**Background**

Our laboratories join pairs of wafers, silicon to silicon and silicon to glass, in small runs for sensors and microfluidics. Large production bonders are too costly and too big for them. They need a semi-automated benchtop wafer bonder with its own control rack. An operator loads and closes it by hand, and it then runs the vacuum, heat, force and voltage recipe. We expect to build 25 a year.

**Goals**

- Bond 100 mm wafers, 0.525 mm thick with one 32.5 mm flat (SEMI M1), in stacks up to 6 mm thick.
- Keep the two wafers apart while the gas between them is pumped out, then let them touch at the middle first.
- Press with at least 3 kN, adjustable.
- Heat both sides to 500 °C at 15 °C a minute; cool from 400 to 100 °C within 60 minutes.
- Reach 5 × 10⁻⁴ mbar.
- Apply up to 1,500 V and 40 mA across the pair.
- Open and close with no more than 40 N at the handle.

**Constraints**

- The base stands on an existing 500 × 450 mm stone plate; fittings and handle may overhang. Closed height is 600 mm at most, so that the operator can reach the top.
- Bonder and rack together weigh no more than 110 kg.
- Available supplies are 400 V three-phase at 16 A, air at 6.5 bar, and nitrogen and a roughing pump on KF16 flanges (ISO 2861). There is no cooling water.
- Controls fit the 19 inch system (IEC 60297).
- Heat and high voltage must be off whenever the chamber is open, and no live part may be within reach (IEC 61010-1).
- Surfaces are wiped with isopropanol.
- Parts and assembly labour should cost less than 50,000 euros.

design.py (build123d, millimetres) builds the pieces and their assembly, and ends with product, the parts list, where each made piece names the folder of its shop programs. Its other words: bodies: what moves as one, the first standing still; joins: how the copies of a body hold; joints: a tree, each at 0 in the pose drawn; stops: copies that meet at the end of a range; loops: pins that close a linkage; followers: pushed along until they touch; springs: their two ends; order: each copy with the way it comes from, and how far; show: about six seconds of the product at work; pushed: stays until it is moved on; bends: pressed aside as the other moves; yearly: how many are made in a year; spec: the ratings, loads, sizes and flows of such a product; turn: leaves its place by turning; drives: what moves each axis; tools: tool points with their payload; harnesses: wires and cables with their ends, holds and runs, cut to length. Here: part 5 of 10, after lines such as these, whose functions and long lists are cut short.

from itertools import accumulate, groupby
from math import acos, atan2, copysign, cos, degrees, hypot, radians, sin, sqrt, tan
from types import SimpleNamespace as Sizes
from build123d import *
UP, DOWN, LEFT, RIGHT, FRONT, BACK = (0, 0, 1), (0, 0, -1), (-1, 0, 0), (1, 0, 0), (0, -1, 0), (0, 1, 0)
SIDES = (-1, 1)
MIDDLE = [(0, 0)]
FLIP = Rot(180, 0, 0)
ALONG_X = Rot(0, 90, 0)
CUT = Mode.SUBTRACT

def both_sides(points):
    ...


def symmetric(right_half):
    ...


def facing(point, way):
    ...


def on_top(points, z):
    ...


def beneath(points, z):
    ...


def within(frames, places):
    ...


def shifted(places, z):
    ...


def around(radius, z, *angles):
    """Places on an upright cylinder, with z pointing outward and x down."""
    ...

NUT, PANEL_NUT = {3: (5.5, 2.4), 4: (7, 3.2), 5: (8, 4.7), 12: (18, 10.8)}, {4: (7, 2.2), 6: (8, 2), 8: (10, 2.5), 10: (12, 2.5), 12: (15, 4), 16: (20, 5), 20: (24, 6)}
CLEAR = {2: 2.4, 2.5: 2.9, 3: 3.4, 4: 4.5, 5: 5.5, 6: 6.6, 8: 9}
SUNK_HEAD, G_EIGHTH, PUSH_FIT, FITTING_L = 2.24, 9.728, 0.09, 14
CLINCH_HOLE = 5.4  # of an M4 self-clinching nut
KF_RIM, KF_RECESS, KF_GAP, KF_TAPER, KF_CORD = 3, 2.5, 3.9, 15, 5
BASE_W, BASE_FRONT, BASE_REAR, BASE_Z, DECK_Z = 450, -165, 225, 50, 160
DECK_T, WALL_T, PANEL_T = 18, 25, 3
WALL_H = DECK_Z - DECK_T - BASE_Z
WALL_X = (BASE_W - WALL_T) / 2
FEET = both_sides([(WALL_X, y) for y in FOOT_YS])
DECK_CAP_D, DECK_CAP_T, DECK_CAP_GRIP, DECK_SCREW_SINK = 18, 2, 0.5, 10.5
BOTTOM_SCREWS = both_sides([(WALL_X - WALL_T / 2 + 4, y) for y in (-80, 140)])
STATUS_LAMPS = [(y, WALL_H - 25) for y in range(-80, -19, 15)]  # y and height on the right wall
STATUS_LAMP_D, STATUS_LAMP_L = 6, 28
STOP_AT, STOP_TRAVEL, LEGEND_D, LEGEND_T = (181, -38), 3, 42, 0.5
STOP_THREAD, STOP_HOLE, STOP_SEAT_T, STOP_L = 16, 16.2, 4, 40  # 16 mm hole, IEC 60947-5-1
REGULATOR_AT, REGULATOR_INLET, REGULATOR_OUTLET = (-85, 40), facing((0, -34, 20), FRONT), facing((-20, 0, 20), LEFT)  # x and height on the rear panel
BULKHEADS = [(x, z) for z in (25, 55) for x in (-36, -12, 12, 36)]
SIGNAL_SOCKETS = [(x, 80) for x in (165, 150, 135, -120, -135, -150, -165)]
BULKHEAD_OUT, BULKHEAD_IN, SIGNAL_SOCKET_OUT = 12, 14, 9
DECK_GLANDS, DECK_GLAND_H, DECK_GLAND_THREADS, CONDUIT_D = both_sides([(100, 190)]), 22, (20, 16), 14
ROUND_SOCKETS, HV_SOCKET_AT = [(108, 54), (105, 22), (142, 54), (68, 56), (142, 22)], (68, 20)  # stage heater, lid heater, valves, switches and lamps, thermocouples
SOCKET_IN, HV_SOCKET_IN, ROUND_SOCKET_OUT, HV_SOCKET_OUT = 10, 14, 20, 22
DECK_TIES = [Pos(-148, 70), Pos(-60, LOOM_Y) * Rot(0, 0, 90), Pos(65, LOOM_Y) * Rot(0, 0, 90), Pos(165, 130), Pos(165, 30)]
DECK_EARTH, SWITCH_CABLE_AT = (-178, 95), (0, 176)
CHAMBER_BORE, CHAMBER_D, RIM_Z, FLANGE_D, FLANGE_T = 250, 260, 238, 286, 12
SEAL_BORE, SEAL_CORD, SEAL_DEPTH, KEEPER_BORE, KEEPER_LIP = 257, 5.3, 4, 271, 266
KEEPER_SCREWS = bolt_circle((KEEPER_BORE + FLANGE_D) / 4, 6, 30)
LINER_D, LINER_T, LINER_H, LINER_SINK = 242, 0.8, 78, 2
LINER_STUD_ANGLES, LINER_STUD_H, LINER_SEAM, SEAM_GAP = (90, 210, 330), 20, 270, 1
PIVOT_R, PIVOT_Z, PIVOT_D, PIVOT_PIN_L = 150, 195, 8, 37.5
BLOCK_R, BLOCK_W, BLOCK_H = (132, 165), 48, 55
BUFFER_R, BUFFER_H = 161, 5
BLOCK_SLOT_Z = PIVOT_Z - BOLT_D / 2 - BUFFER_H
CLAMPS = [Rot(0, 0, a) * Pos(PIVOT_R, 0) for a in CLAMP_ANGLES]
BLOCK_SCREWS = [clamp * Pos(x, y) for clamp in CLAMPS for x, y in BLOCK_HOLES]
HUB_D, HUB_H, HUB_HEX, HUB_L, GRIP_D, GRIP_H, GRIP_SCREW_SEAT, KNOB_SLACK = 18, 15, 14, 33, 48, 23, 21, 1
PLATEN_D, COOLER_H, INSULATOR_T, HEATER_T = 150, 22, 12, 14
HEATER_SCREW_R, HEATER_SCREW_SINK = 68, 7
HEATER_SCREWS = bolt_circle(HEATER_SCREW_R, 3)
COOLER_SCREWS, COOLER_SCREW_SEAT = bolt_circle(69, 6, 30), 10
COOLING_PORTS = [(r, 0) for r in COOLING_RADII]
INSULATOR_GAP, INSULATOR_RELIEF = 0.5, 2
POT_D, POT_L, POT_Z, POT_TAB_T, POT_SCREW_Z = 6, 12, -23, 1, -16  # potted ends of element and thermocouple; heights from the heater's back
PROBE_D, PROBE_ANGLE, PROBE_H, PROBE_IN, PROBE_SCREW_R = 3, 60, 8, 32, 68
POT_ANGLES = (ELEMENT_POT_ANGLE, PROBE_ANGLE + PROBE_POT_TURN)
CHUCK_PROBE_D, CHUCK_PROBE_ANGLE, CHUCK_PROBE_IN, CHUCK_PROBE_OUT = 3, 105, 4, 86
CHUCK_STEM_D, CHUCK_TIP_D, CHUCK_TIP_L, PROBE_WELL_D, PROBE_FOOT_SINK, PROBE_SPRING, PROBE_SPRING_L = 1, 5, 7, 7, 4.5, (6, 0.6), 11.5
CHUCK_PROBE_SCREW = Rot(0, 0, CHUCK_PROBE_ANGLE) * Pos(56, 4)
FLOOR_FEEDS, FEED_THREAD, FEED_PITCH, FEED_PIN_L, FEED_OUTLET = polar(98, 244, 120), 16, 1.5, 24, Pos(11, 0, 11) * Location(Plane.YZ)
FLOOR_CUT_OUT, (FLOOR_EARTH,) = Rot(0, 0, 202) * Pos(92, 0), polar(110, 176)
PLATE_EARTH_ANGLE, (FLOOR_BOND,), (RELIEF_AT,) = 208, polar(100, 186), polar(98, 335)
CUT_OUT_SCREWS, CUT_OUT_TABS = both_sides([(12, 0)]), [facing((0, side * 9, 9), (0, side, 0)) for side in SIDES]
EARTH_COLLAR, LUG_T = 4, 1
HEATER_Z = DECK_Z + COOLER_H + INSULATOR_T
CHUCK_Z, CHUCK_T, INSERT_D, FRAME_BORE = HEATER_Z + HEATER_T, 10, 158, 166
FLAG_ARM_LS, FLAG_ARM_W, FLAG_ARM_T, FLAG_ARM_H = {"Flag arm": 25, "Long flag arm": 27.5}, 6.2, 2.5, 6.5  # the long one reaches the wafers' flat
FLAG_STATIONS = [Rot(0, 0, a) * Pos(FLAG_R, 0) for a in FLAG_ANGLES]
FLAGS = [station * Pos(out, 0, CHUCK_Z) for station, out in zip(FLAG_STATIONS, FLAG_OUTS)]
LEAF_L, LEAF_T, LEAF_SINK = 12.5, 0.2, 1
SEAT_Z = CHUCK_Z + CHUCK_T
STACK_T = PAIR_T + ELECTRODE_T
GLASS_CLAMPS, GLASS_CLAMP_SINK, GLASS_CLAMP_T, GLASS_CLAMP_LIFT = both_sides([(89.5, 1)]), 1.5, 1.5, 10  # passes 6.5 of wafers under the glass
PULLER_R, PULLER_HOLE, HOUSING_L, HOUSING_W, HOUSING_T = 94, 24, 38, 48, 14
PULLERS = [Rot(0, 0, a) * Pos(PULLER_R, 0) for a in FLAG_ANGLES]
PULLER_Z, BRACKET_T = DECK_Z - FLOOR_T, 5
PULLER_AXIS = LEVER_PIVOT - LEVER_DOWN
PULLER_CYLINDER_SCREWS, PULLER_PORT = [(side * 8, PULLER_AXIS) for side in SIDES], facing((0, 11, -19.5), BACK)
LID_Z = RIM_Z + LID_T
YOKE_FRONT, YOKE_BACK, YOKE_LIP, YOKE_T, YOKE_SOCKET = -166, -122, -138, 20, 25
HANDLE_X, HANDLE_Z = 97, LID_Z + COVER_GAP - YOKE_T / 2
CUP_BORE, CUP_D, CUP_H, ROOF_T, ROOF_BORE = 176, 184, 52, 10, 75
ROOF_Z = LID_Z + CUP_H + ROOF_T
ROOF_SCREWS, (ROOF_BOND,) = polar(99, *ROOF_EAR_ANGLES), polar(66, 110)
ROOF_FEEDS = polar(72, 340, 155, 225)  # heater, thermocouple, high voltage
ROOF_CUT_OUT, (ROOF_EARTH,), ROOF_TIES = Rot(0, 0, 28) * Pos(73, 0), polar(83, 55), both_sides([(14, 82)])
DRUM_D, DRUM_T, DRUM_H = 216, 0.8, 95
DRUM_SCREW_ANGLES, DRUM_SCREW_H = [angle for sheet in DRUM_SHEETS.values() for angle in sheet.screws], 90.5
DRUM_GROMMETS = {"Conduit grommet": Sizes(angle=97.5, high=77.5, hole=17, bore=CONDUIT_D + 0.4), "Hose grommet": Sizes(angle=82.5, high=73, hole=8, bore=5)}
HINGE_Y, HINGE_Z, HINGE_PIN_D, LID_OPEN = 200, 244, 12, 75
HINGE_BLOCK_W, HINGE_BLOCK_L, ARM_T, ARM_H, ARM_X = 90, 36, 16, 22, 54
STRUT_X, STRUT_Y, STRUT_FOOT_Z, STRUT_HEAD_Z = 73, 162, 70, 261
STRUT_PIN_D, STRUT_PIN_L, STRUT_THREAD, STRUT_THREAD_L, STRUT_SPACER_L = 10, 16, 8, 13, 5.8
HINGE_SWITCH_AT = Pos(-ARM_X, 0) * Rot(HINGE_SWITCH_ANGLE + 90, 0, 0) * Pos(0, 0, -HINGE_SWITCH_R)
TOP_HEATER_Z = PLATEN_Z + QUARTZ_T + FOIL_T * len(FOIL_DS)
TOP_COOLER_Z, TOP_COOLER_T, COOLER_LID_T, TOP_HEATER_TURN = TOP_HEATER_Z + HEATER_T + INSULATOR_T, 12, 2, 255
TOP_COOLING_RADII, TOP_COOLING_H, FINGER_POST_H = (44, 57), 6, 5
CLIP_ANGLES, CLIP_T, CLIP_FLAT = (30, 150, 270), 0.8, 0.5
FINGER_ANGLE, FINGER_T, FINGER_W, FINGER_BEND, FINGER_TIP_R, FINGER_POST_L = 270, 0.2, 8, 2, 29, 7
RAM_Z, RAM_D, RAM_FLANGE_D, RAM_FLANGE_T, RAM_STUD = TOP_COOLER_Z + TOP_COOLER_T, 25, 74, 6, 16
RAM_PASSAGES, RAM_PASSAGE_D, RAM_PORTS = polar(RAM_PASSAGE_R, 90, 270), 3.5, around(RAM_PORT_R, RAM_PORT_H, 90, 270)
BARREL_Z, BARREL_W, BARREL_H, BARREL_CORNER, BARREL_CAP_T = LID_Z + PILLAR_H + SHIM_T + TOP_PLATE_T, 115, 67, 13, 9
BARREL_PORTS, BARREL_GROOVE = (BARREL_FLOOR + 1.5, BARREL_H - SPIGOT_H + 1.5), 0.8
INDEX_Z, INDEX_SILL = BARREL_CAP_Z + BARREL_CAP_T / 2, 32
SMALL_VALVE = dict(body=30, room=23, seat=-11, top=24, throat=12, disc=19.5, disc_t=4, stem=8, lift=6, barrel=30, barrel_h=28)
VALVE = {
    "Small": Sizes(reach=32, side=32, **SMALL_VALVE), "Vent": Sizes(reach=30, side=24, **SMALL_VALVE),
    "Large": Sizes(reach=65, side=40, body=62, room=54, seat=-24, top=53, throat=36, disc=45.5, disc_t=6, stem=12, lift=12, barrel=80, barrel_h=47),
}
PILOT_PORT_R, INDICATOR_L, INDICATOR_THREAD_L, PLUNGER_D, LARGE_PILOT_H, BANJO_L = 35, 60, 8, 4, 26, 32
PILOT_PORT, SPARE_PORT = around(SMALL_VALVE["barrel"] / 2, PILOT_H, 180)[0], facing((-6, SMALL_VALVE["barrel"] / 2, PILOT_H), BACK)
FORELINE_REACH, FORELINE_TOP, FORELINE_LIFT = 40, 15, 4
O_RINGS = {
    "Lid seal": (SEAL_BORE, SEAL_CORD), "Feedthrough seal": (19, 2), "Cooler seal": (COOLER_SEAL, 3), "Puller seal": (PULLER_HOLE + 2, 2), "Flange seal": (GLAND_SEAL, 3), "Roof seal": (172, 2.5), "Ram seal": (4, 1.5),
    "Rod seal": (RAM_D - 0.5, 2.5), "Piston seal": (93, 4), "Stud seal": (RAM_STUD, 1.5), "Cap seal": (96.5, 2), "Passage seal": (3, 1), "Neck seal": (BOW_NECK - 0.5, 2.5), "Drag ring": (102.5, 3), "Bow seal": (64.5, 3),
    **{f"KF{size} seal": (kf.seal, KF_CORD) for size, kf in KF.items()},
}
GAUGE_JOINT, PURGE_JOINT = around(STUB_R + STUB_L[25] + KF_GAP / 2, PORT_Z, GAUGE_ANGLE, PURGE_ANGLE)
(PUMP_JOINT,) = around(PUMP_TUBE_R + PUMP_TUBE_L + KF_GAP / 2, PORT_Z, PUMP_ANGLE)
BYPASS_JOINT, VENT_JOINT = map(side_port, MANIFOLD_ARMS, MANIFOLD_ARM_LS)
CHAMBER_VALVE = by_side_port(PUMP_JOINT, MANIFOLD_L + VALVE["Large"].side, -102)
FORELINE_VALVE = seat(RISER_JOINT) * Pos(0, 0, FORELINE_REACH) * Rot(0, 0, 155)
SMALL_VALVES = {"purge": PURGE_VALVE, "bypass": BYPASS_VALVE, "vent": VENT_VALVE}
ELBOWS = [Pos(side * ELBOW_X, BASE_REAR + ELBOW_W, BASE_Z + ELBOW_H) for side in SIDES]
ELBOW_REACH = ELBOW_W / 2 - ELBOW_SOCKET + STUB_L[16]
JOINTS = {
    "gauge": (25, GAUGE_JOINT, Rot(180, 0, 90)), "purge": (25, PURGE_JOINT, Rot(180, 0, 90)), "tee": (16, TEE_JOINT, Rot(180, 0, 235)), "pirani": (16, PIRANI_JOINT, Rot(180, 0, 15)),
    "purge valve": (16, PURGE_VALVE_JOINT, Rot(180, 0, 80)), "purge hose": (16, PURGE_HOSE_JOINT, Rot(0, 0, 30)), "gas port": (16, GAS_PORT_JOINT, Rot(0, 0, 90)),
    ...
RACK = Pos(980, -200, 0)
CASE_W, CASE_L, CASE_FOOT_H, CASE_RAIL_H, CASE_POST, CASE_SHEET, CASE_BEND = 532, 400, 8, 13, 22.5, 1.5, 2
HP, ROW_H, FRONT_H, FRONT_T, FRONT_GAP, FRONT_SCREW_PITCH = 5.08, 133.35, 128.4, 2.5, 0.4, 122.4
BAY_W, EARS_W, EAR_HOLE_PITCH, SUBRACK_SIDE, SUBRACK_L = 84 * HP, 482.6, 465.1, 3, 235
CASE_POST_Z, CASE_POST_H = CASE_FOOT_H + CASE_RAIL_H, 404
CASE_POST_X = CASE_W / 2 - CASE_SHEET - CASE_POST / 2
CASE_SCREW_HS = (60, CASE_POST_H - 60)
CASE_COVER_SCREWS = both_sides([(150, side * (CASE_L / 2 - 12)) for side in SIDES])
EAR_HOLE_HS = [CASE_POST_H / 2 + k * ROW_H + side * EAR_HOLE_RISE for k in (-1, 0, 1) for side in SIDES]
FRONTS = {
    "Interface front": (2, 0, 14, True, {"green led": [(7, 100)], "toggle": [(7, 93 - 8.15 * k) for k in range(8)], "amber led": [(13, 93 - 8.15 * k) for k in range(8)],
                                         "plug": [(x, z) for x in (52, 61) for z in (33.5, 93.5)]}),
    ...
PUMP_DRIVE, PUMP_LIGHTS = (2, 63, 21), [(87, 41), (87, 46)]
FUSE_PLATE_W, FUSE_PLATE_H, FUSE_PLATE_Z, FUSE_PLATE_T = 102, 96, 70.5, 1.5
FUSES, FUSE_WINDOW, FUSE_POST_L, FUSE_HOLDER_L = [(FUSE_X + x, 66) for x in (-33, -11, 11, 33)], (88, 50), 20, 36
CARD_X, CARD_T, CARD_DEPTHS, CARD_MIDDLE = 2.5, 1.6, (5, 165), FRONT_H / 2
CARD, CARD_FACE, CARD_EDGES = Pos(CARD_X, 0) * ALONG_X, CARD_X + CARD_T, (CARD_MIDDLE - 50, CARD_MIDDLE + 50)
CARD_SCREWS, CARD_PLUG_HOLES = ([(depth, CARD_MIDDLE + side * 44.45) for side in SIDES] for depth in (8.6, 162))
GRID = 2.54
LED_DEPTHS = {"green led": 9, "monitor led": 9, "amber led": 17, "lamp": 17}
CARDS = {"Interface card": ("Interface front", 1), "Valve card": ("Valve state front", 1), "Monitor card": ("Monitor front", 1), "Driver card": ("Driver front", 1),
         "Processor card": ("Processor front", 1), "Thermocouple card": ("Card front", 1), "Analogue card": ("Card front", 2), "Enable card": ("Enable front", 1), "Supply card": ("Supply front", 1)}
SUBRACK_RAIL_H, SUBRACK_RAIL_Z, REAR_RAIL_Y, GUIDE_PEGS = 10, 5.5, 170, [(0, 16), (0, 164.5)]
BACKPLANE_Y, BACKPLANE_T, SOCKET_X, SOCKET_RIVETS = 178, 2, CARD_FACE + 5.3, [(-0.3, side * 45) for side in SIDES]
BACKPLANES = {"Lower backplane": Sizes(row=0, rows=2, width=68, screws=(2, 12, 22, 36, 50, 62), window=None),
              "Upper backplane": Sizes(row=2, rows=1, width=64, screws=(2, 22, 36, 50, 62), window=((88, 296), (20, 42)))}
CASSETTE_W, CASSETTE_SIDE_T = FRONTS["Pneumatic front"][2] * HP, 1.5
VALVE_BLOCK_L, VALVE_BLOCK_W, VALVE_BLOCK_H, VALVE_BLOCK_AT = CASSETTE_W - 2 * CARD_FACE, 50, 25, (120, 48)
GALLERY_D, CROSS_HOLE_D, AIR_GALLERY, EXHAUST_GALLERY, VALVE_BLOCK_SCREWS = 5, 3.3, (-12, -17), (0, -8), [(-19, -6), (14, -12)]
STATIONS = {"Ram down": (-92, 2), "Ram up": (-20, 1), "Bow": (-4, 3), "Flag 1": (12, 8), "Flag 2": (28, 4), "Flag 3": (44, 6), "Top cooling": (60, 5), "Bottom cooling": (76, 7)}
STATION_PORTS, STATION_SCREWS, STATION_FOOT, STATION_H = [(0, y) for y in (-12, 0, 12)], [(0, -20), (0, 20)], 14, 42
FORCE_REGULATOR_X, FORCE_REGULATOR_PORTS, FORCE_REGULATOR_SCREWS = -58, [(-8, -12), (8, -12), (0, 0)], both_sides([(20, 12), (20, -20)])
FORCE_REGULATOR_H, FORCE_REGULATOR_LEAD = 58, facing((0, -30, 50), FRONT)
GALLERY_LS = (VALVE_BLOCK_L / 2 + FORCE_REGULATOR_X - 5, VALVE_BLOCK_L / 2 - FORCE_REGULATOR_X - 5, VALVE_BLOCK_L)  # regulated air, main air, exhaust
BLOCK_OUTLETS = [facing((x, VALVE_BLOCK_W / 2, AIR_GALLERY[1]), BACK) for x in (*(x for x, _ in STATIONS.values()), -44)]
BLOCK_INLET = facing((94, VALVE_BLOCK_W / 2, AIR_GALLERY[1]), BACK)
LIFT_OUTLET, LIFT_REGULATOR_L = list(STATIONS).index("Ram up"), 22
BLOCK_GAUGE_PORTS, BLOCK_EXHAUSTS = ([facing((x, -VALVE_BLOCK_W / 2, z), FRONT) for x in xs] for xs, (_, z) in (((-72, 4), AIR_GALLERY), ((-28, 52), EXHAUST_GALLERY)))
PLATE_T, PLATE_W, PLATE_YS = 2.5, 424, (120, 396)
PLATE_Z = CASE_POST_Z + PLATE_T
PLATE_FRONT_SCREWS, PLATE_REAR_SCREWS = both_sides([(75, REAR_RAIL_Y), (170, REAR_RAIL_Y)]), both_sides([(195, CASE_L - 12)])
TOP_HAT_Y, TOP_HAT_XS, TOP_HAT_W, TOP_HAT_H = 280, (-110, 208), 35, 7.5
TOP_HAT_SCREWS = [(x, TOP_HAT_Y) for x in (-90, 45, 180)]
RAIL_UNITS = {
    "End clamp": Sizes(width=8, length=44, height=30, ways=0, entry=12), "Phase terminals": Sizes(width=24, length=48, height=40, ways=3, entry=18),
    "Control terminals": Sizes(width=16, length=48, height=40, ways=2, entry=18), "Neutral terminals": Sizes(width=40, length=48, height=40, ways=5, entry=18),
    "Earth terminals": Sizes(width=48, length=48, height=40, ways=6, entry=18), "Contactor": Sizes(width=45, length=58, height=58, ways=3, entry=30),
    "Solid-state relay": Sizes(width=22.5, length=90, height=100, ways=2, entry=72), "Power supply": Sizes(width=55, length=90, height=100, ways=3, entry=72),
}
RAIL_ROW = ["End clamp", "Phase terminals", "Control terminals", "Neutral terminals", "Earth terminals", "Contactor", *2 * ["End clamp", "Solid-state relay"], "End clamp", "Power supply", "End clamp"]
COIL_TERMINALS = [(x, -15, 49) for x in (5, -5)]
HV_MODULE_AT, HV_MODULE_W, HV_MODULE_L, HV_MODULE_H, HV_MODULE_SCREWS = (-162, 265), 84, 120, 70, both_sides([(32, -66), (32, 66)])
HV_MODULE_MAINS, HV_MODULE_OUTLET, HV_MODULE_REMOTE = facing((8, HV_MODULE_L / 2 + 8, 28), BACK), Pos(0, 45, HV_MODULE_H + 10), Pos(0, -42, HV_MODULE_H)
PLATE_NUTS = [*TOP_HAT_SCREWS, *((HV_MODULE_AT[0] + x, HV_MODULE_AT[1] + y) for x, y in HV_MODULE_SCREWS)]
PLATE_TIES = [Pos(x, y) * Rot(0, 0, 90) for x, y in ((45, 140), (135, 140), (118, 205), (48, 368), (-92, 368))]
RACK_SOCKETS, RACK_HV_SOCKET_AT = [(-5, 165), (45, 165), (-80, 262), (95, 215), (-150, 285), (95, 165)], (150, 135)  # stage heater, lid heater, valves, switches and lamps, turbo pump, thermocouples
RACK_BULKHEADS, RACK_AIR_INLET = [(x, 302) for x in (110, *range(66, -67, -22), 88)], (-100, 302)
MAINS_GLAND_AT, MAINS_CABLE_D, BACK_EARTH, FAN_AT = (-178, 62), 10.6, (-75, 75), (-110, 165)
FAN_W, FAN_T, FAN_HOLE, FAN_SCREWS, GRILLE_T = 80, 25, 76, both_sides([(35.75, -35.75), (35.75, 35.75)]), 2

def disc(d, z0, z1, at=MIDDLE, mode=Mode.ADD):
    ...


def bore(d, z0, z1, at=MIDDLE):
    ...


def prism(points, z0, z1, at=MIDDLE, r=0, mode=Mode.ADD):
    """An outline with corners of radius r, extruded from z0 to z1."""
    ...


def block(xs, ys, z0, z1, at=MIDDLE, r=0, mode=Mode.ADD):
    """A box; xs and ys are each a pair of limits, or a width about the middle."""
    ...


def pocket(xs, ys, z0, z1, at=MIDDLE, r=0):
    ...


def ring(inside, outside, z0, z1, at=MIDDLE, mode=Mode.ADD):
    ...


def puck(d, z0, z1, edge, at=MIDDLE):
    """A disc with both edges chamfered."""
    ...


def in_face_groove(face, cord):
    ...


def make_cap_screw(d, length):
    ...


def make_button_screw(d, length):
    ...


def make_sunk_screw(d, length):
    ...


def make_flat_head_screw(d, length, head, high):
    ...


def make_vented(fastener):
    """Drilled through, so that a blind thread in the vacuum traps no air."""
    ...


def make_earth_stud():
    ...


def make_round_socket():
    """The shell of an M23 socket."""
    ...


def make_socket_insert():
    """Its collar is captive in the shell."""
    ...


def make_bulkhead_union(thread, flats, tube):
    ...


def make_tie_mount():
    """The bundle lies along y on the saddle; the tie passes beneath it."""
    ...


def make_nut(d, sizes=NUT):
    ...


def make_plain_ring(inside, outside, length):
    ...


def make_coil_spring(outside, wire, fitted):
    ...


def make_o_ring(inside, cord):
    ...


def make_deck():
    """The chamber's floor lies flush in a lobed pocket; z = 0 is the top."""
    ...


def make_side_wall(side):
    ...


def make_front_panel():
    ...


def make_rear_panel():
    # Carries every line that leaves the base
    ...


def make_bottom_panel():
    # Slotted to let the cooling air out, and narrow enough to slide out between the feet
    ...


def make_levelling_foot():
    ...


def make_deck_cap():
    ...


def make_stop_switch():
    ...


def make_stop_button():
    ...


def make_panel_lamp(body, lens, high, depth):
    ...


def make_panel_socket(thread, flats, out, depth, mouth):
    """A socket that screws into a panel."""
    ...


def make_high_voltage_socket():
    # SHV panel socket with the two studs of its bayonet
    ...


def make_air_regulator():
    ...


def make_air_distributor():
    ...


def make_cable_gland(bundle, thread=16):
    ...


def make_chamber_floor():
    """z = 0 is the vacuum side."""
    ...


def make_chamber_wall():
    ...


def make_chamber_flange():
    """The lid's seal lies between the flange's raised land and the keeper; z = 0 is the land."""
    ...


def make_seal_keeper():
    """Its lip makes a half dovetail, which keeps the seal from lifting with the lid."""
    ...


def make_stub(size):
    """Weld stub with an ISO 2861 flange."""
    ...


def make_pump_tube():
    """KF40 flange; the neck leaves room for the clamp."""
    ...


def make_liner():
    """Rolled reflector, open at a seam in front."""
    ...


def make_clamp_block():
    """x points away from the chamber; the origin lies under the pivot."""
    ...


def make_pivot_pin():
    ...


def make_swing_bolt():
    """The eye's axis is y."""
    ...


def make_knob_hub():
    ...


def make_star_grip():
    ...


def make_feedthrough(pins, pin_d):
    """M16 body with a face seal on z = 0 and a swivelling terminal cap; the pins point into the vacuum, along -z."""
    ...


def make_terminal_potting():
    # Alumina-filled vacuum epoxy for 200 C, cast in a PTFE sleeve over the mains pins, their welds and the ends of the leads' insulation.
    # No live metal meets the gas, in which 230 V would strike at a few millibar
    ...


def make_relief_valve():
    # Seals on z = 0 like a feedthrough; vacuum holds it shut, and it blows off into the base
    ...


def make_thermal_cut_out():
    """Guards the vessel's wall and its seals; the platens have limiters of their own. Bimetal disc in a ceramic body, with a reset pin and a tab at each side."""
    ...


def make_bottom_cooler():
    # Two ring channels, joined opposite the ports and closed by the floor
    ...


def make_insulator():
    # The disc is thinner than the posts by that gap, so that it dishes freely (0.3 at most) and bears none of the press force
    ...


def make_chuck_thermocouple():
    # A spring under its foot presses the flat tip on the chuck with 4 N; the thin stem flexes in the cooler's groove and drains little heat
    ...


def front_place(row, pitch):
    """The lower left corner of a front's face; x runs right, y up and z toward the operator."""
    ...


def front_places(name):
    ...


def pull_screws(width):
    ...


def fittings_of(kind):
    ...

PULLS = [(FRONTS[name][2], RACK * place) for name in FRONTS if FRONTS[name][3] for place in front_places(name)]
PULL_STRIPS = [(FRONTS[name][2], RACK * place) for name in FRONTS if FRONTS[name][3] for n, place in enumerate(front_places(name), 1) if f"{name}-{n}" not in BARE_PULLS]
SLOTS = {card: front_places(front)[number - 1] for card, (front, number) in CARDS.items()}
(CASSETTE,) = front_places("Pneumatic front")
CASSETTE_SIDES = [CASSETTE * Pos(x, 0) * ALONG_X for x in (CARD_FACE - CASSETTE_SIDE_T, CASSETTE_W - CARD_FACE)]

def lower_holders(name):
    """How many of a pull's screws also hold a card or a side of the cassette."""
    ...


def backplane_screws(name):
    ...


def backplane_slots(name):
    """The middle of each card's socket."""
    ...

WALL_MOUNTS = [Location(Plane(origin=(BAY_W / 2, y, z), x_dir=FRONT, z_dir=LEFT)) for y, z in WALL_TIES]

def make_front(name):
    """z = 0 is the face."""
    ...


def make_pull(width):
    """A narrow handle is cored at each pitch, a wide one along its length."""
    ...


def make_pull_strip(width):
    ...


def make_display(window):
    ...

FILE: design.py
# ---------------------------------------------------------------- cards and backplanes, all


def make_card(name):
    fittings = FRONTS[CARDS[name][0]][4]
    legs = [(depth, z + side * GRID / 2) for kind, depth in LED_DEPTHS.items() for _, z in fittings.get(kind, []) for side in SIDES]
    with BuildPart() as card:
        block(CARD_DEPTHS, CARD_EDGES, 0, CARD_T)
        bore(2.7, 0, CARD_T, CARD_SCREWS)
        bore(2.85, 0, CARD_T, CARD_PLUG_HOLES)
        if legs:
            bore(0.9, 0, CARD_T, legs)
    return card.part


def make_backplane(name):
    board = BACKPLANES[name]
    with BuildPart() as backplane:
        block((0.5, board.width * HP), (0, (board.rows - 1) * ROW_H + FRONT_H), 0, BACKPLANE_T)
        bore(2.7, 0, BACKPLANE_T, backplane_screws(name))
        bore(2.85, 0, BACKPLANE_T, within(on_top(backplane_slots(name).values(), 0), on_top(SOCKET_RIVETS, 0)))
        if board.window:
            pocket(*board.window, 0, BACKPLANE_T, r=3)  # passes the cassette's tubes
    return backplane.part


def make_card_plug():
    """DIN 41612 type C, angled; it lies on the card's face, with the origin between its rivets."""
    with BuildPart() as plug:
        block((-2.5, 2.5), 94, 0, 2.5)
        block((-8.5, 0), 81, 0, 8.5)
        block((0, 10.2), 87.5, 0, 10.6)
        pocket((3.2, 10.2), 85.4, 0.85, 9.75)
        disc(2.75, -CARD_T, 0, [(0, y - CARD_MIDDLE) for _, y in CARD_PLUG_HOLES])
    return plug.part


def make_card_socket():
    """DIN 41612 type C, straight; rows a and c have every second contact."""
    with BuildPart() as socket:
        block(10.5, 95, 0, 2.9)
        block(8.5, 85, 0, 11.5)
        pocket(1, 1, 5, 11.5, both_sides([(GRID, (15 - 2 * k - 0.5) * GRID) for k in range(16)]))
    return socket.part


def make_card_guide():
    floor = (ROW_H - SUBRACK_RAIL_H) / 2 - SUBRACK_RAIL_Z - CARD_MIDDLE + CARD_EDGES[0] - 0.15
    with BuildPart() as guide:
        block(5, (GUIDE_PEGS[0][1] - 2.5, GUIDE_PEGS[1][1] + 2.5), 0, floor + 2.2)
        pocket(CARD_T + 0.4, (0, SUBRACK_L), floor, floor + 3)
        disc(2 + PUSH_FIT, -3, 0, GUIDE_PEGS)
    return guide.part


# ---------------------------------------------------------------- pneumatic cassette, all


def make_cassette_side():
    """Runs in the guides like a card."""
    with BuildPart() as side:
        block(CARD_DEPTHS, CARD_EDGES, 0, CASSETTE_SIDE_T, r=1)
        bore(CLEAR[2.5], 0, CASSETTE_SIDE_T, CARD_SCREWS)
        bore(CLEAR[4], 0, CASSETTE_SIDE_T, within([Pos(*VALVE_BLOCK_AT)], on_top(VALVE_BLOCK_SCREWS, 0)))
    return side.part


def block_ends(*points):
    return [facing((side * VALVE_BLOCK_L / 2, y, z), (side, 0, 0)) for side in SIDES for y, z in points]


def make_valve_block():
    """Main air enters the right-hand gallery; the force regulator feeds the short left-hand one, and so the ram. One exhaust gallery serves all."""
    stations, regulator = [Pos(x, 0) for x, _ in STATIONS.values()], [Pos(FORCE_REGULATOR_X, 0)]
    ports = [*within(stations, on_top(STATION_PORTS, 0)), *within(regulator, on_top(FORCE_REGULATOR_PORTS, 0))]
    with BuildPart() as manifold:
        block(VALVE_BLOCK_L, VALVE_BLOCK_W, -VALVE_BLOCK_H, 0)
        for mouth, length in zip([*block_ends(AIR_GALLERY), *block_ends(EXHAUST_GALLERY)], GALLERY_LS):
            bore(GALLERY_D, -length, 0, [mouth])
        bore(6, -9, 0, block_ends(AIR_GALLERY, EXHAUST_GALLERY))
        bore(4, -10, 0, block_ends(*VALVE_BLOCK_SCREWS))
        bore(2.5, AIR_GALLERY[1], 0, [port for port in ports if port.position.Y])
        bore(2.5, EXHAUST_GALLERY[1], 0, [port for port in ports if not port.position.Y])
        bore(3, -9, 0, [*within(stations, on_top(STATION_SCREWS, 0)), *within(regulator, on_top(FORCE_REGULATOR_SCREWS, 0))])
        bore(CROSS_HOLE_D, STATION_PORTS[2][1] - 2 - VALVE_BLOCK_W / 2, 0, BLOCK_OUTLETS[:-1])
        bore(CROSS_HOLE_D, AIR_GALLERY[0] - VALVE_BLOCK_W / 2, 0, [BLOCK_OUTLETS[-1], BLOCK_INLET])
        bore(CROSS_HOLE_D, -AIR_GALLERY[0] - VALVE_BLOCK_W / 2, 0, BLOCK_GAUGE_PORTS)
        bore(CROSS_HOLE_D, -VALVE_BLOCK_W / 2, 0, BLOCK_EXHAUSTS)
        bore(5, -7, 0, [*BLOCK_OUTLETS, *BLOCK_GAUGE_PORTS, *BLOCK_EXHAUSTS])
        bore(G_EIGHTH, -9, 0, [BLOCK_INLET])
    return manifold.part


def make_station_valve():
    """3/2 poppet valve with a gasket under its body and the coil on top."""
    with BuildPart() as valve:
        block(15, 46, 0, STATION_FOOT, r=1)
        block(15, 24, 0, STATION_H, r=2.5)
        bore(CLEAR[3], 0, STATION_FOOT, STATION_SCREWS)
        bore(2.5, 0, 5, STATION_PORTS)
    return valve.part


def make_force_regulator():
    with BuildPart() as regulator:
        block(48, 48, 0, STATION_FOOT, r=2)
        block(32, 48, 0, FORCE_REGULATOR_H, r=4)
        puck(10, -8, 0, 1, [FORCE_REGULATOR_LEAD])
        bore(CLEAR[3], 0, STATION_FOOT, FORCE_REGULATOR_SCREWS)
        bore(2.5, 0, 5, FORCE_REGULATOR_PORTS)
    return regulator.part


# ---------------------------------------------------------------- mains side of the rack, all


def make_mounting_plate():
    with BuildPart() as plate:
        block(PLATE_W, PLATE_YS, -PLATE_T, 0, r=3)
        bore(CLEAR[4], -PLATE_T, 0, [*PLATE_FRONT_SCREWS, *PLATE_REAR_SCREWS])
        bore(CLINCH_HOLE, -PLATE_T, 0, PLATE_NUTS)
        bore(3, -PLATE_T, 0, PLATE_TIES)
    return plate.part


def make_top_hat_rail():
    half = [(12.5, 1), (12.5, TOP_HAT_H), (TOP_HAT_W / 2, TOP_HAT_H), (TOP_HAT_W / 2, TOP_HAT_H - 1), (13.5, TOP_HAT_H - 1), (13.5, 0)]
    with BuildPart() as rail:
        prism(symmetric(half), *TOP_HAT_XS, [Location(Plane.YZ)])
        bore(CLEAR[4], 0, 1, [(x, 0) for x, _ in TOP_HAT_SCREWS])
    return rail.part


def way_xs(name):
    """The terminals of a unit on the rail, from the right."""
    unit = RAIL_UNITS[name]
    return [((unit.ways - 1) / 2 - k) * min(unit.width / unit.ways, 10) for k in range(unit.ways)]


def make_rail_unit(name):
    """Snaps over the rail's lips, on z = 0; its terminal screws lie in the two shoulders."""
    unit, lip = RAIL_UNITS[name], TOP_HAT_W / 2
    half, shoulder = unit.length / 2, unit.entry + 10
    outline = [(lip, 0), (lip, -1), (lip - 0.6, -1), (lip + 0.6, -4), (lip + 2, -4), (lip + 2, 0), (half, 0), (half, shoulder), (half - 13, shoulder), (half - 15, unit.height)]
    with BuildPart() as body:
        prism(symmetric(outline), -unit.width / 2, unit.width / 2, [Location(Plane.YZ)])
        if unit.ways:
            pocket(5, 5, -9, 0, [facing((x, side * half, unit.entry), (0, side, 0)) for x in way_xs(name) for side in SIDES])
        bore(5, shoulder - 4, shoulder, [(x, side * (half - 6)) for x in way_xs(name) or [0] for side in SIDES])
        if name == "Contactor":
            pocket(4, 4, -8, 2, [facing(point, FRONT) for point in COIL_TERMINALS])
        if unit.entry > 50:  # cooling fins
            pocket(14, 4, 6, unit.entry - 12, both_sides([(unit.width / 2, y) for y in range(-35, 36, 7)]))
    return body.part


def make_high_voltage_module():
    with BuildPart() as module:
        block(HV_MODULE_W, HV_MODULE_L + 24, 0, 2, r=3)
        block(HV_MODULE_W, HV_MODULE_L, 0, HV_MODULE_H, r=2)
        pocket(3, 60, HV_MODULE_H - 8, HV_MODULE_H, [(x, 0) for x in range(-32, 33, 8)])
        puck(12, -12, 0, 1, [HV_MODULE_OUTLET])
        block(28, (-10, 0), -6, 6, [HV_MODULE_MAINS.position])
        bore(CLEAR[4], 0, 2, HV_MODULE_SCREWS)
    return module.part


def make_fan():
    """The motor hangs on four struts at the far side of the frame."""
    with BuildPart() as fan:
        block(FAN_W, FAN_W, 0, FAN_T, r=4)
        bore(FAN_HOLE, 0, FAN_T)
        block(FAN_HOLE + 2, 4, FAN_T - 3, FAN_T, [Rot(0, 0, a) for a in (0, 90)])
        disc(34, FAN_T - 3, FAN_T)
        disc(8, 6, FAN_T)
        bore(CLEAR[4], 0, FAN_T, FAN_SCREWS)
    return fan.part


def make_fan_rotor():
    with BuildPart() as rotor:
        block((12, FAN_HOLE / 2 - 2.5), 22, -0.6, 0.6, [Rot(0, 0, 360 * k / 7) * Pos(0, 0, 11.5) * Rot(40, 0, 0) for k in range(7)])
        puck(34, 2, FAN_T - 3.5, 1)
        bore(8.1, 5.9, FAN_T)
    return rotor.part


def make_fan_grille():
    with BuildPart() as grille:
        block(FAN_W, FAN_W, 0, GRILLE_T, r=4)
        for outside in range(FAN_HOLE, 20, -12):
            ring(outside - 9, outside, 0, GRILLE_T, mode=CUT)
        block(FAN_HOLE + 2, 2.5, 0, GRILLE_T, [Rot(0, 0, a) for a in (45, 135)])
        bore(CLEAR[4], 0, GRILLE_T, FAN_SCREWS)
    return grille.part


# ---------------------------------------------------------------- places


def spread(piece, places):
    return [place * piece for place in places]


def joints_of(size):
    return [place * turn for kf, place, turn in JOINTS.values() if kf == size]


PANEL_SCREWS = [facing((side * WALL_X, y, BASE_Z + WALL_H / 2), way) for y, way in ((BASE_FRONT, FRONT), (BASE_REAR, BACK)) for side in SIDES]
REAR_FACE = Location(Plane(origin=(0, BASE_REAR, BASE_Z), x_dir=LEFT, z_dir=BACK))
DISTRIBUTOR = REAR_FACE * Pos(*REGULATOR_AT) * REGULATOR_OUTLET
CLAMP_PIVOTS = shifted(CLAMPS, PIVOT_Z)
SWING_BOLTS = within(CLAMP_PIVOTS, [ALONG_X])
KNOBS = shifted(SWING_BOLTS, LID_Z - PIVOT_Z + KNOB_SLACK)
PIVOT_PINS = within(CLAMP_PIVOTS, [facing((0, BLOCK_W / 2, 0), BACK)])
PORT_STUBS = [joint * Pos(0, 0, -KF_GAP / 2) * FLIP for joint in (GAUGE_JOINT, PURGE_JOINT)]
LINER_SCREWS = within(around(LINER_D / 2 - LINER_T - 0.03, DECK_Z - LINER_SINK + LINER_STUD_H, *LINER_STUD_ANGLES), [FLIP])
FEEDS = [feed * Rot(0, 0, turn) for feed, turn in zip([*beneath(FLOOR_FEEDS, PULLER_Z), *on_top(ROOF_FEEDS, ROOF_Z)], (-145, -160, 85, 20, 70))]
THERMAL_CUT_OUTS = [Pos(0, 0, PULLER_Z) * FLOOR_CUT_OUT * FLIP, Pos(0, 0, ROOF_Z) * ROOF_CUT_OUT]
(RELIEF_VALVE,) = beneath([RELIEF_AT], PULLER_Z)
BOND_FACES = [*on_top([FLOOR_BOND], DECK_Z), *beneath([ROOF_BOND], ROOF_Z - ROOF_T)]
EARTH_STUDS = [*beneath([DECK_EARTH], DECK_Z - DECK_T), *beneath([FLOOR_EARTH], PULLER_Z), *on_top([ROOF_EARTH], ROOF_Z)]
TIE_MOUNTS = [*within(DECK_TIES, beneath(MIDDLE, DECK_Z - DECK_T)), *on_top(ROOF_TIES, ROOF_Z)]
HEATERS = [Pos(0, 0, HEATER_Z), Pos(0, 0, TOP_HEATER_Z + HEATER_T) * Rot(0, 0, TOP_HEATER_TURN) * FLIP]
INSULATORS = [heater * Pos(0, 0, rise - INSULATOR_T) for heater, rise in zip(HEATERS, (0, INSULATOR_GAP))]  # one lies on the bottom cooler, the other on the top heater
PROBES = within(HEATERS, [Rot(0, 0, PROBE_ANGLE)])
POT_SCREWS = within(HEATERS, around(PLATEN_D / 2 + POT_TAB_T, POT_SCREW_Z, *POT_ANGLES))
CHUCK_PROBE = Pos(0, 0, DECK_Z + COOLER_H - CHUCK_PROBE_D / 2) * Rot(0, 0, CHUCK_PROBE_ANGLE)

COOLING_INLETS, COOLING_OUTLETS = zip(beneath(COOLING_PORTS, PULLER_Z), within([Pos(0, 0, RAM_Z)], RAM_PORTS))
HEATER_SCREW_SEATS = within(HEATERS, on_top(HEATER_SCREWS, HEATER_T - HEATER_SCREW_SINK))
HOUSINGS = shifted(PULLERS, PULLER_Z)
BRACKETS = within(HOUSINGS, [Pos(-HOUSING_L / 2 - BRACKET_T, 0) * Location(Plane.YZ)])
PULLER_CYLINDERS = within(HOUSINGS, [Pos(-HOUSING_L / 2 - BRACKET_T, 0, PULLER_AXIS) * ALONG_X])
FLAG_GUIDES, FLAG_ARMS = shifted(FLAG_STATIONS, CHUCK_Z), shifted(FLAGS, FLAG_ARM_H)
ARM_COPIES = ["Flag arm-1", "Flag arm-2", "Long flag arm-1"]
FLAG_BLADES = [arm * Pos(-FLAG_ARM_LS[copy.split("-")[0]], 0) for arm, copy in zip(FLAG_ARMS, ARM_COPIES)]
CLAMP_POSTS = on_top(GLASS_CLAMPS, SEAT_Z - GLASS_CLAMP_SINK)
LEAF_Z = SEAT_Z + STACK_T - LEAF_SINK
YOKE = Pos(0, YOKE_FRONT, HANDLE_Z)
HINGE = Pos(0, HINGE_Y, HINGE_Z)
HINGE_SWITCH = HINGE * HINGE_SWITCH_AT
STRUTS = both_sides([(STRUT_X, STRUT_Y)])
SHUTTERS = [place * Rot(0, 0, turn) for place, turn in zip(on_top(STRUTS, DECK_Z), (180, 0))]
STRUT_PINS = [facing((side * (ARM_X + ARM_T / 2 + STRUT_PIN_L), STRUT_Y, z), (side, 0, 0)) for z in (STRUT_FOOT_Z, STRUT_HEAD_Z) for side in SIDES]
CLIPS = [Rot(0, 0, TOP_HEATER_TURN - a) * Pos(PLATEN_D / 2 - CLIP_FLAT, 0, TOP_HEATER_Z + HEATER_T / 2) for a in CLIP_ANGLES]
CLIP_SCREWS = within(CLIPS, [Pos(CLIP_T, 0) * ALONG_X])
FINGER = Rot(0, 0, FINGER_ANGLE) * Pos(PLATEN_D / 2 + FINGER_POST_L, 0, TOP_COOLER_Z + FINGER_POST_H)
DRUM_SCREWS = around(DRUM_D / 2, LID_Z + DRUM_SCREW_H, *DRUM_SCREW_ANGLES)
GROMMETS = {name: around((DRUM_D - DRUM_T) / 2 - 0.2, LID_Z + grommet.high, grommet.angle)[0] for name, grommet in DRUM_GROMMETS.items()}
INDEX = Pos(0, -BARREL_W / 2, INDEX_Z) * Location(Plane.XZ)
AIR_FITTINGS = [*(around(BARREL_W / 2 - BARREL_GROOVE, BARREL_Z + z, 90)[0] for z in BARREL_PORTS), *around(BARREL_W / 2, INDEX_Z, 90),
                *within(PULLER_CYLINDERS, [PULLER_PORT])]
SMALL_PILOTS, SMALL_CAPS = within(SMALL_VALVES.values(), [PILOT_PORT]), shifted(SMALL_VALVES.values(), SMALL_VALVE["top"] + SMALL_VALVE["barrel_h"])
LARGE_BARREL = CHAMBER_VALVE * Pos(0, 0, VALVE["Large"].top)
INDICATOR = LARGE_BARREL * Pos(0, 0, VALVE["Large"].barrel_h)
LARGE_PILOT = INDICATOR * Pos(PILOT_PORT_R, 0) * Rot(0, 0, -8)
PILOT_ELBOW = LARGE_PILOT * Pos(-4, 12, LARGE_PILOT_H)
MANIFOLD_STUBS = [joint * Pos(0, 0, -KF_GAP / 2) * FLIP for joint in (BYPASS_JOINT, VENT_JOINT)]
ELBOW_STUBS = within(ELBOWS, [facing(Vector(way) * ELBOW_REACH, -Vector(way)) for way in (UP, BACK)])
FORELINE_COIL = FORELINE_VALVE * Pos(0, 0, FORELINE_TOP) * Rot(0, 0, 225)
COIL_PLUG = FORELINE_COIL * Pos(18, 0, 15) * ALONG_X
CASE_MIDDLE = RACK * Pos(0, CASE_L / 2, CASE_POST_Z + CASE_POST_H / 2)
CASE_TURNS = within([CASE_MIDDLE], [Rot(0, 0, 0), Rot(0, 180, 0), Rot(0, 0, 180), Rot(180, 0, 0)])
CASE_POSTS = within(CASE_TURNS, [Pos(CASE_POST_X, -CASE_L / 2, -CASE_POST_H / 2)])
CASE_RAILS = within(CASE_TURNS, [Pos(0, -CASE_L / 2, CASE_POST_H / 2)])
CASE_COVERS = shifted(CASE_TURNS[:2], CASE_POST_H / 2 + CASE_RAIL_H - CASE_SHEET)
CASE_SIDES = within(CASE_TURNS[:2], [Pos(CASE_W / 2 - CASE_SHEET, 0, -CASE_POST_H / 2) * Location(Plane.YZ)])
CASE_BACK = RACK * Location(Plane(origin=(0, CASE_L - FRONT_T, CASE_POST_Z), x_dir=LEFT, z_dir=BACK))
SUBRACK_SCREWS = [RACK * facing((side * EAR_HOLE_PITCH / 2, 0, CASE_POST_Z + z), FRONT) for side in SIDES for z in EAR_HOLE_HS]
CASE_SCREWS = [*within(CASE_COVERS, on_top(CASE_COVER_SCREWS, CASE_SHEET)), *within(CASE_SIDES, on_top(both_sides([(CASE_L / 2 - 14, z) for z in CASE_SCREW_HS]), CASE_SHEET)),
               *within([CASE_BACK], on_top(both_sides([(EAR_HOLE_PITCH / 2, z) for z in CASE_SCREW_HS]), CASE_SHEET))]
PUMP_DRIVE_FACE = RACK * front_place(*PUMP_DRIVE[:2])
(MAIN_SWITCH,), (HEATER_SWITCH,) = fittings_of("main switch"), fittings_of("heater switch")
PULL_SEATS = [(RACK * place * Pos(*point), k < lower_holders(name)) for name in FRONTS if FRONTS[name][3] for place in front_places(name) for k, point in enumerate(pull_screws(FRONTS[name][2]))]
CARD_PLACES = {card: RACK * place * CARD for card, place in SLOTS.items()}
CARD_SCREW_SEATS = [*within([*CARD_PLACES.values(), RACK * CASSETTE_SIDES[0]], beneath(CARD_SCREWS, 0)), *within([RACK * CASSETTE_SIDES[1]], on_top(CARD_SCREWS, CASSETTE_SIDE_T))]
VALVE_BLOCK = Pos((RACK * CASSETTE).position) * Pos(CASSETTE_W / 2, *VALVE_BLOCK_AT)
STATION_VALVES, FORCE_REGULATOR = [VALVE_BLOCK * Pos(x, 0) for x, _ in STATIONS.values()], VALVE_BLOCK * Pos(FORCE_REGULATOR_X, 0)
BLOCK_FITTINGS = [VALVE_BLOCK * port * Pos(0, 0, LIFT_REGULATOR_L * (k == LIFT_OUTLET)) for k, port in enumerate([*BLOCK_OUTLETS, *BLOCK_GAUGE_PORTS])]
FUSE_CARRIER = RACK * front_places("Fuse front")[0] * Pos(0, 0, -FUSE_POST_L - FUSE_PLATE_T)
FUSE_HOLDERS = within([FUSE_CARRIER], on_top(FUSES, FUSE_PLATE_T))
PLATE = RACK * Pos(0, 0, PLATE_Z)
HV_MODULE = PLATE * Pos(*HV_MODULE_AT)
RAIL_PLACES = {f"{name}-{RAIL_ROW[:k + 1].count(name)}": PLATE * Pos(TOP_HAT_XS[1] - 3 - reach + RAIL_UNITS[name].width / 2, TOP_HAT_Y, TOP_HAT_H)
               for k, (name, reach) in enumerate(zip(RAIL_ROW, accumulate(RAIL_UNITS[name].width for name in RAIL_ROW)))}
LOOM_MOUNTS = [*within([PLATE], PLATE_TIES), *within([RACK], WALL_MOUNTS)]
BACK_FACE = CASE_BACK * Pos(0, 0, CASE_SHEET)
FAN, BACK_STUD = within([CASE_BACK], beneath([FAN_AT, BACK_EARTH], 0))
ROUND_PLACES = [*within([REAR_FACE], on_top(ROUND_SOCKETS, 0)), *within([BACK_FACE], on_top(RACK_SOCKETS, 0))]
BULKHEAD_PLACES = [*within([REAR_FACE], on_top(BULKHEADS, 0)), *within([BACK_FACE], on_top(RACK_BULKHEADS, 0))]
HV_PLACES = [REAR_FACE * Pos(*HV_SOCKET_AT), BACK_FACE * Pos(*RACK_HV_SOCKET_AT)]


def o_ring(name):
    return make_o_ring(*O_RINGS[name])


def fronts(name):
    return spread(make_front(name), within([RACK], front_places(name)))


def pulls(width):
    return spread(make_pull(width), [place for w, place in PULLS if w == width])


def pull_strips(width):
    return spread(make_pull_strip(width), [place for w, place in PULL_STRIPS if w == width])


def card(name):
    return CARD_PLACES[name] * make_card(name)


def on_rail(name):
    return spread(make_rail_unit(name), [place for copy, place in RAIL_PLACES.items() if copy.startswith(name)])


def displays(instrument, kind):
    return spread(make_display(instrument.window), within(fittings_of(kind), [Pos(0, instrument.bezel / 8, instrument.high)]))


if __name__ == "__main__":
    assembly = Compound(children=[
        Pos(0, 0, DECK_Z) * make_deck(),  # Deck-1
        Pos(-WALL_X, 0, BASE_Z) * make_side_wall(-1),  # Left wall-1
        Pos(WALL_X, 0, BASE_Z) * make_side_wall(1),  # Right wall-1
        Pos(0, BASE_FRONT + PANEL_T, BASE_Z) * Location(Plane.XZ) * make_front_panel(),  # Front panel-1
        REAR_FACE * Pos(0, 0, -PANEL_T) * make_rear_panel(),  # Rear panel-1
        Pos(0, 0, BASE_Z) * make_bottom_panel(),  # Bottom panel-1
        *spread(make_levelling_foot(), on_top(FEET, 0)),  # Levelling foot
        *spread(make_nut(12), beneath(FEET, BASE_Z)),  # Foot nut
        *spread(make_cap_screw(8, 25), on_top(FEET, DECK_Z - DECK_SCREW_SINK)),  # Deck screw
        *spread(make_deck_cap(), on_top(FEET, DECK_Z - DECK_CAP_T)),  # Deck cap
        *spread(make_button_screw(5, 12), PANEL_SCREWS),  # Panel screw
        *spread(make_button_screw(3, 8), beneath(BOTTOM_SCREWS, BASE_Z)),  # Bottom screw
        Pos(*STOP_AT, DECK_Z) * make_plain_ring(STOP_HOLE, LEGEND_D, LEGEND_T),  # Stop legend-1
        Pos(*STOP_AT, DECK_Z + LEGEND_T) * make_stop_switch(),  # Stop switch-1
        Pos(*STOP_AT, DECK_Z + LEGEND_T) * make_stop_button(),  # Stop button-1
        Pos(*STOP_AT, DECK_Z - STOP_SEAT_T) * FLIP * make_nut(STOP_THREAD, PANEL_NUT),  # Stop nut-1
        *spread(make_panel_lamp(STATUS_LAMP_D + PUSH_FIT, 8, 2, STATUS_LAMP_L), [facing((BASE_W / 2, y, BASE_Z + z), RIGHT) for y, z in STATUS_LAMPS]),  # Status lamp
        REAR_FACE * Pos(*REGULATOR_AT) * make_air_regulator(),  # Air regulator-1
        DISTRIBUTOR * make_air_distributor(),  # Air distributor-1
        Pos(*DECK_GLANDS[0], DECK_Z) * make_cable_gland(CONDUIT_D, DECK_GLAND_THREADS[0]),  # Cable gland-1
        Pos(*DECK_GLANDS[1], DECK_Z) * make_cable_gland(9.8),  # Hose gland-1
        *spread(make_round_socket(), within([REAR_FACE], on_top(ROUND_SOCKETS, 0))),  # Round socket
        *spread(make_socket_insert(), within([REAR_FACE], on_top(ROUND_SOCKETS, 0))),  # Socket insert
        REAR_FACE * Pos(*HV_SOCKET_AT) * make_high_voltage_socket(),  # High-voltage socket-1
        *spread(make_bulkhead_union(12, 14, 4), within([REAR_FACE], on_top(BULKHEADS, 0))),  # Bulkhead union
        *spread(make_panel_socket(8, 11, SIGNAL_SOCKET_OUT, SOCKET_IN, 6), within([REAR_FACE], on_top(SIGNAL_SOCKETS, 0))),  # Signal socket
        *spread(make_nut(20, PANEL_NUT), within([REAR_FACE], beneath([REGULATOR_AT, *ROUND_SOCKETS], -PANEL_T))),  # Large panel nut
        *spread(make_nut(12, PANEL_NUT), within([REAR_FACE], beneath([HV_SOCKET_AT, *BULKHEADS], -PANEL_T))),  # Small panel nut
        *spread(make_earth_stud(), EARTH_STUDS),  # Earth stud
        *spread(make_nut(4), shifted(EARTH_STUDS, EARTH_COLLAR + LUG_T)),  # Earth nut
        *spread(make_tie_mount(), TIE_MOUNTS),  # Tie mount
        *spread(make_button_screw(3, 6), shifted(TIE_MOUNTS, 2)),  # Mount screw

        Pos(0, 0, DECK_Z) * make_chamber_floor(),  # Chamber floor-1
        Pos(0, 0, DECK_Z) * make_chamber_wall(),  # Chamber wall-1
        Pos(0, 0, RIM_Z) * make_chamber_flange(),  # Chamber flange-1
        *spread(make_stub(25), PORT_STUBS),  # KF25 stub
        PUMP_JOINT * Pos(0, 0, -KF_GAP / 2) * FLIP * make_pump_tube(),  # Pump tube-1
        Pos(0, 0, RIM_Z - SEAL_DEPTH) * make_seal_keeper(),  # Seal keeper-1
        *spread(make_sunk_screw(2.5, 10), on_top(KEEPER_SCREWS, RIM_Z)),  # Keeper screw
        Pos(0, 0, RIM_Z - SEAL_DEPTH / 2) * o_ring("Lid seal"),  # Lid seal-1
        Pos(0, 0, DECK_Z - LINER_SINK) * make_liner(),  # Liner-1
        *spread(make_button_screw(3, 4), LINER_SCREWS),  # Liner screw
        *spread(make_nut(3), around(LINER_D / 2, DECK_Z - LINER_SINK + LINER_STUD_H, *LINER_STUD_ANGLES)),  # Liner nut
        *spread(make_feedthrough(2, 2), FEEDS[0:4:2]),  # Power feedthrough
        *spread(make_terminal_potting(), FEEDS[0:4:2]),  # Terminal potting
        *spread(make_feedthrough(6, 1), FEEDS[1:4:2]),  # Thermocouple feedthrough
        FEEDS[4] * make_feedthrough(1, 2),  # High-voltage feedthrough-1
        *spread(o_ring("Feedthrough seal"), [in_face_groove(feed * FLIP, 2) for feed in [*FEEDS, RELIEF_VALVE]]),  # Feedthrough seal
        RELIEF_VALVE * make_relief_valve(),  # Relief valve-1
        *spread(make_thermal_cut_out(), THERMAL_CUT_OUTS),  # Thermal cut-out
        *spread(make_button_screw(3, 6), within(THERMAL_CUT_OUTS, on_top(CUT_OUT_SCREWS, 1))),  # Mount screw

        *spread(make_clamp_block(), shifted(CLAMPS, DECK_Z)),  # Clamp block
        *spread(make_cap_screw(8, 35), within(BLOCK_SCREWS, beneath(MIDDLE, DECK_Z - DECK_T))),  # Block screw
        *spread(make_flat_head_screw(3, 7, 8, BUFFER_H), within(CLAMPS, [Pos(BUFFER_R - PIVOT_R, 0, BLOCK_SLOT_Z)])),  # Buffer screw
        *spread(make_pivot_pin(), PIVOT_PINS),  # Pivot pin
        *spread(make_swing_bolt(), SWING_BOLTS),  # Swing bolt
        *spread(make_knob_hub(), KNOBS),  # Knob hub
        *spread(make_star_grip(), shifted(KNOBS, HUB_H)),  # Star grip
        *spread(make_button_screw(4, 8), shifted(KNOBS, HUB_H + GRIP_SCREW_SEAT)),  # Grip screw

        Pos(0, 0, DECK_Z) * make_bottom_cooler(),  # Bottom cooler-1
        in_face_groove(Pos(0, 0, DECK_Z) * FLIP, 3) * o_ring("Cooler seal"),  # Cooler seal-1
        *spread(make_vented(make_cap_screw(5, 20)), on_top(COOLER_SCREWS, DECK_Z + COOLER_SCREW_SEAT)),  # Cooler screw
        CHUCK_PROBE * make_chuck_thermocouple(),  # Chuck thermocouple-1
        Pos(0, 0, DECK_Z + COOLER_H - PROBE_FOOT_SINK - PROBE_SPRING_L) * make_coil_spring(*PROBE_SPRING, PROBE_SPRING_L),  # Probe spring-1
        Pos(0, 0, DECK_Z + COOLER_H) * CHUCK_PROBE_SCREW * make_vented(make_flat_head_screw(3, 5, 9, 1.5)),  # Sheath screw-1
        *spread(make_insulator(), INSULATORS),  # Insulator
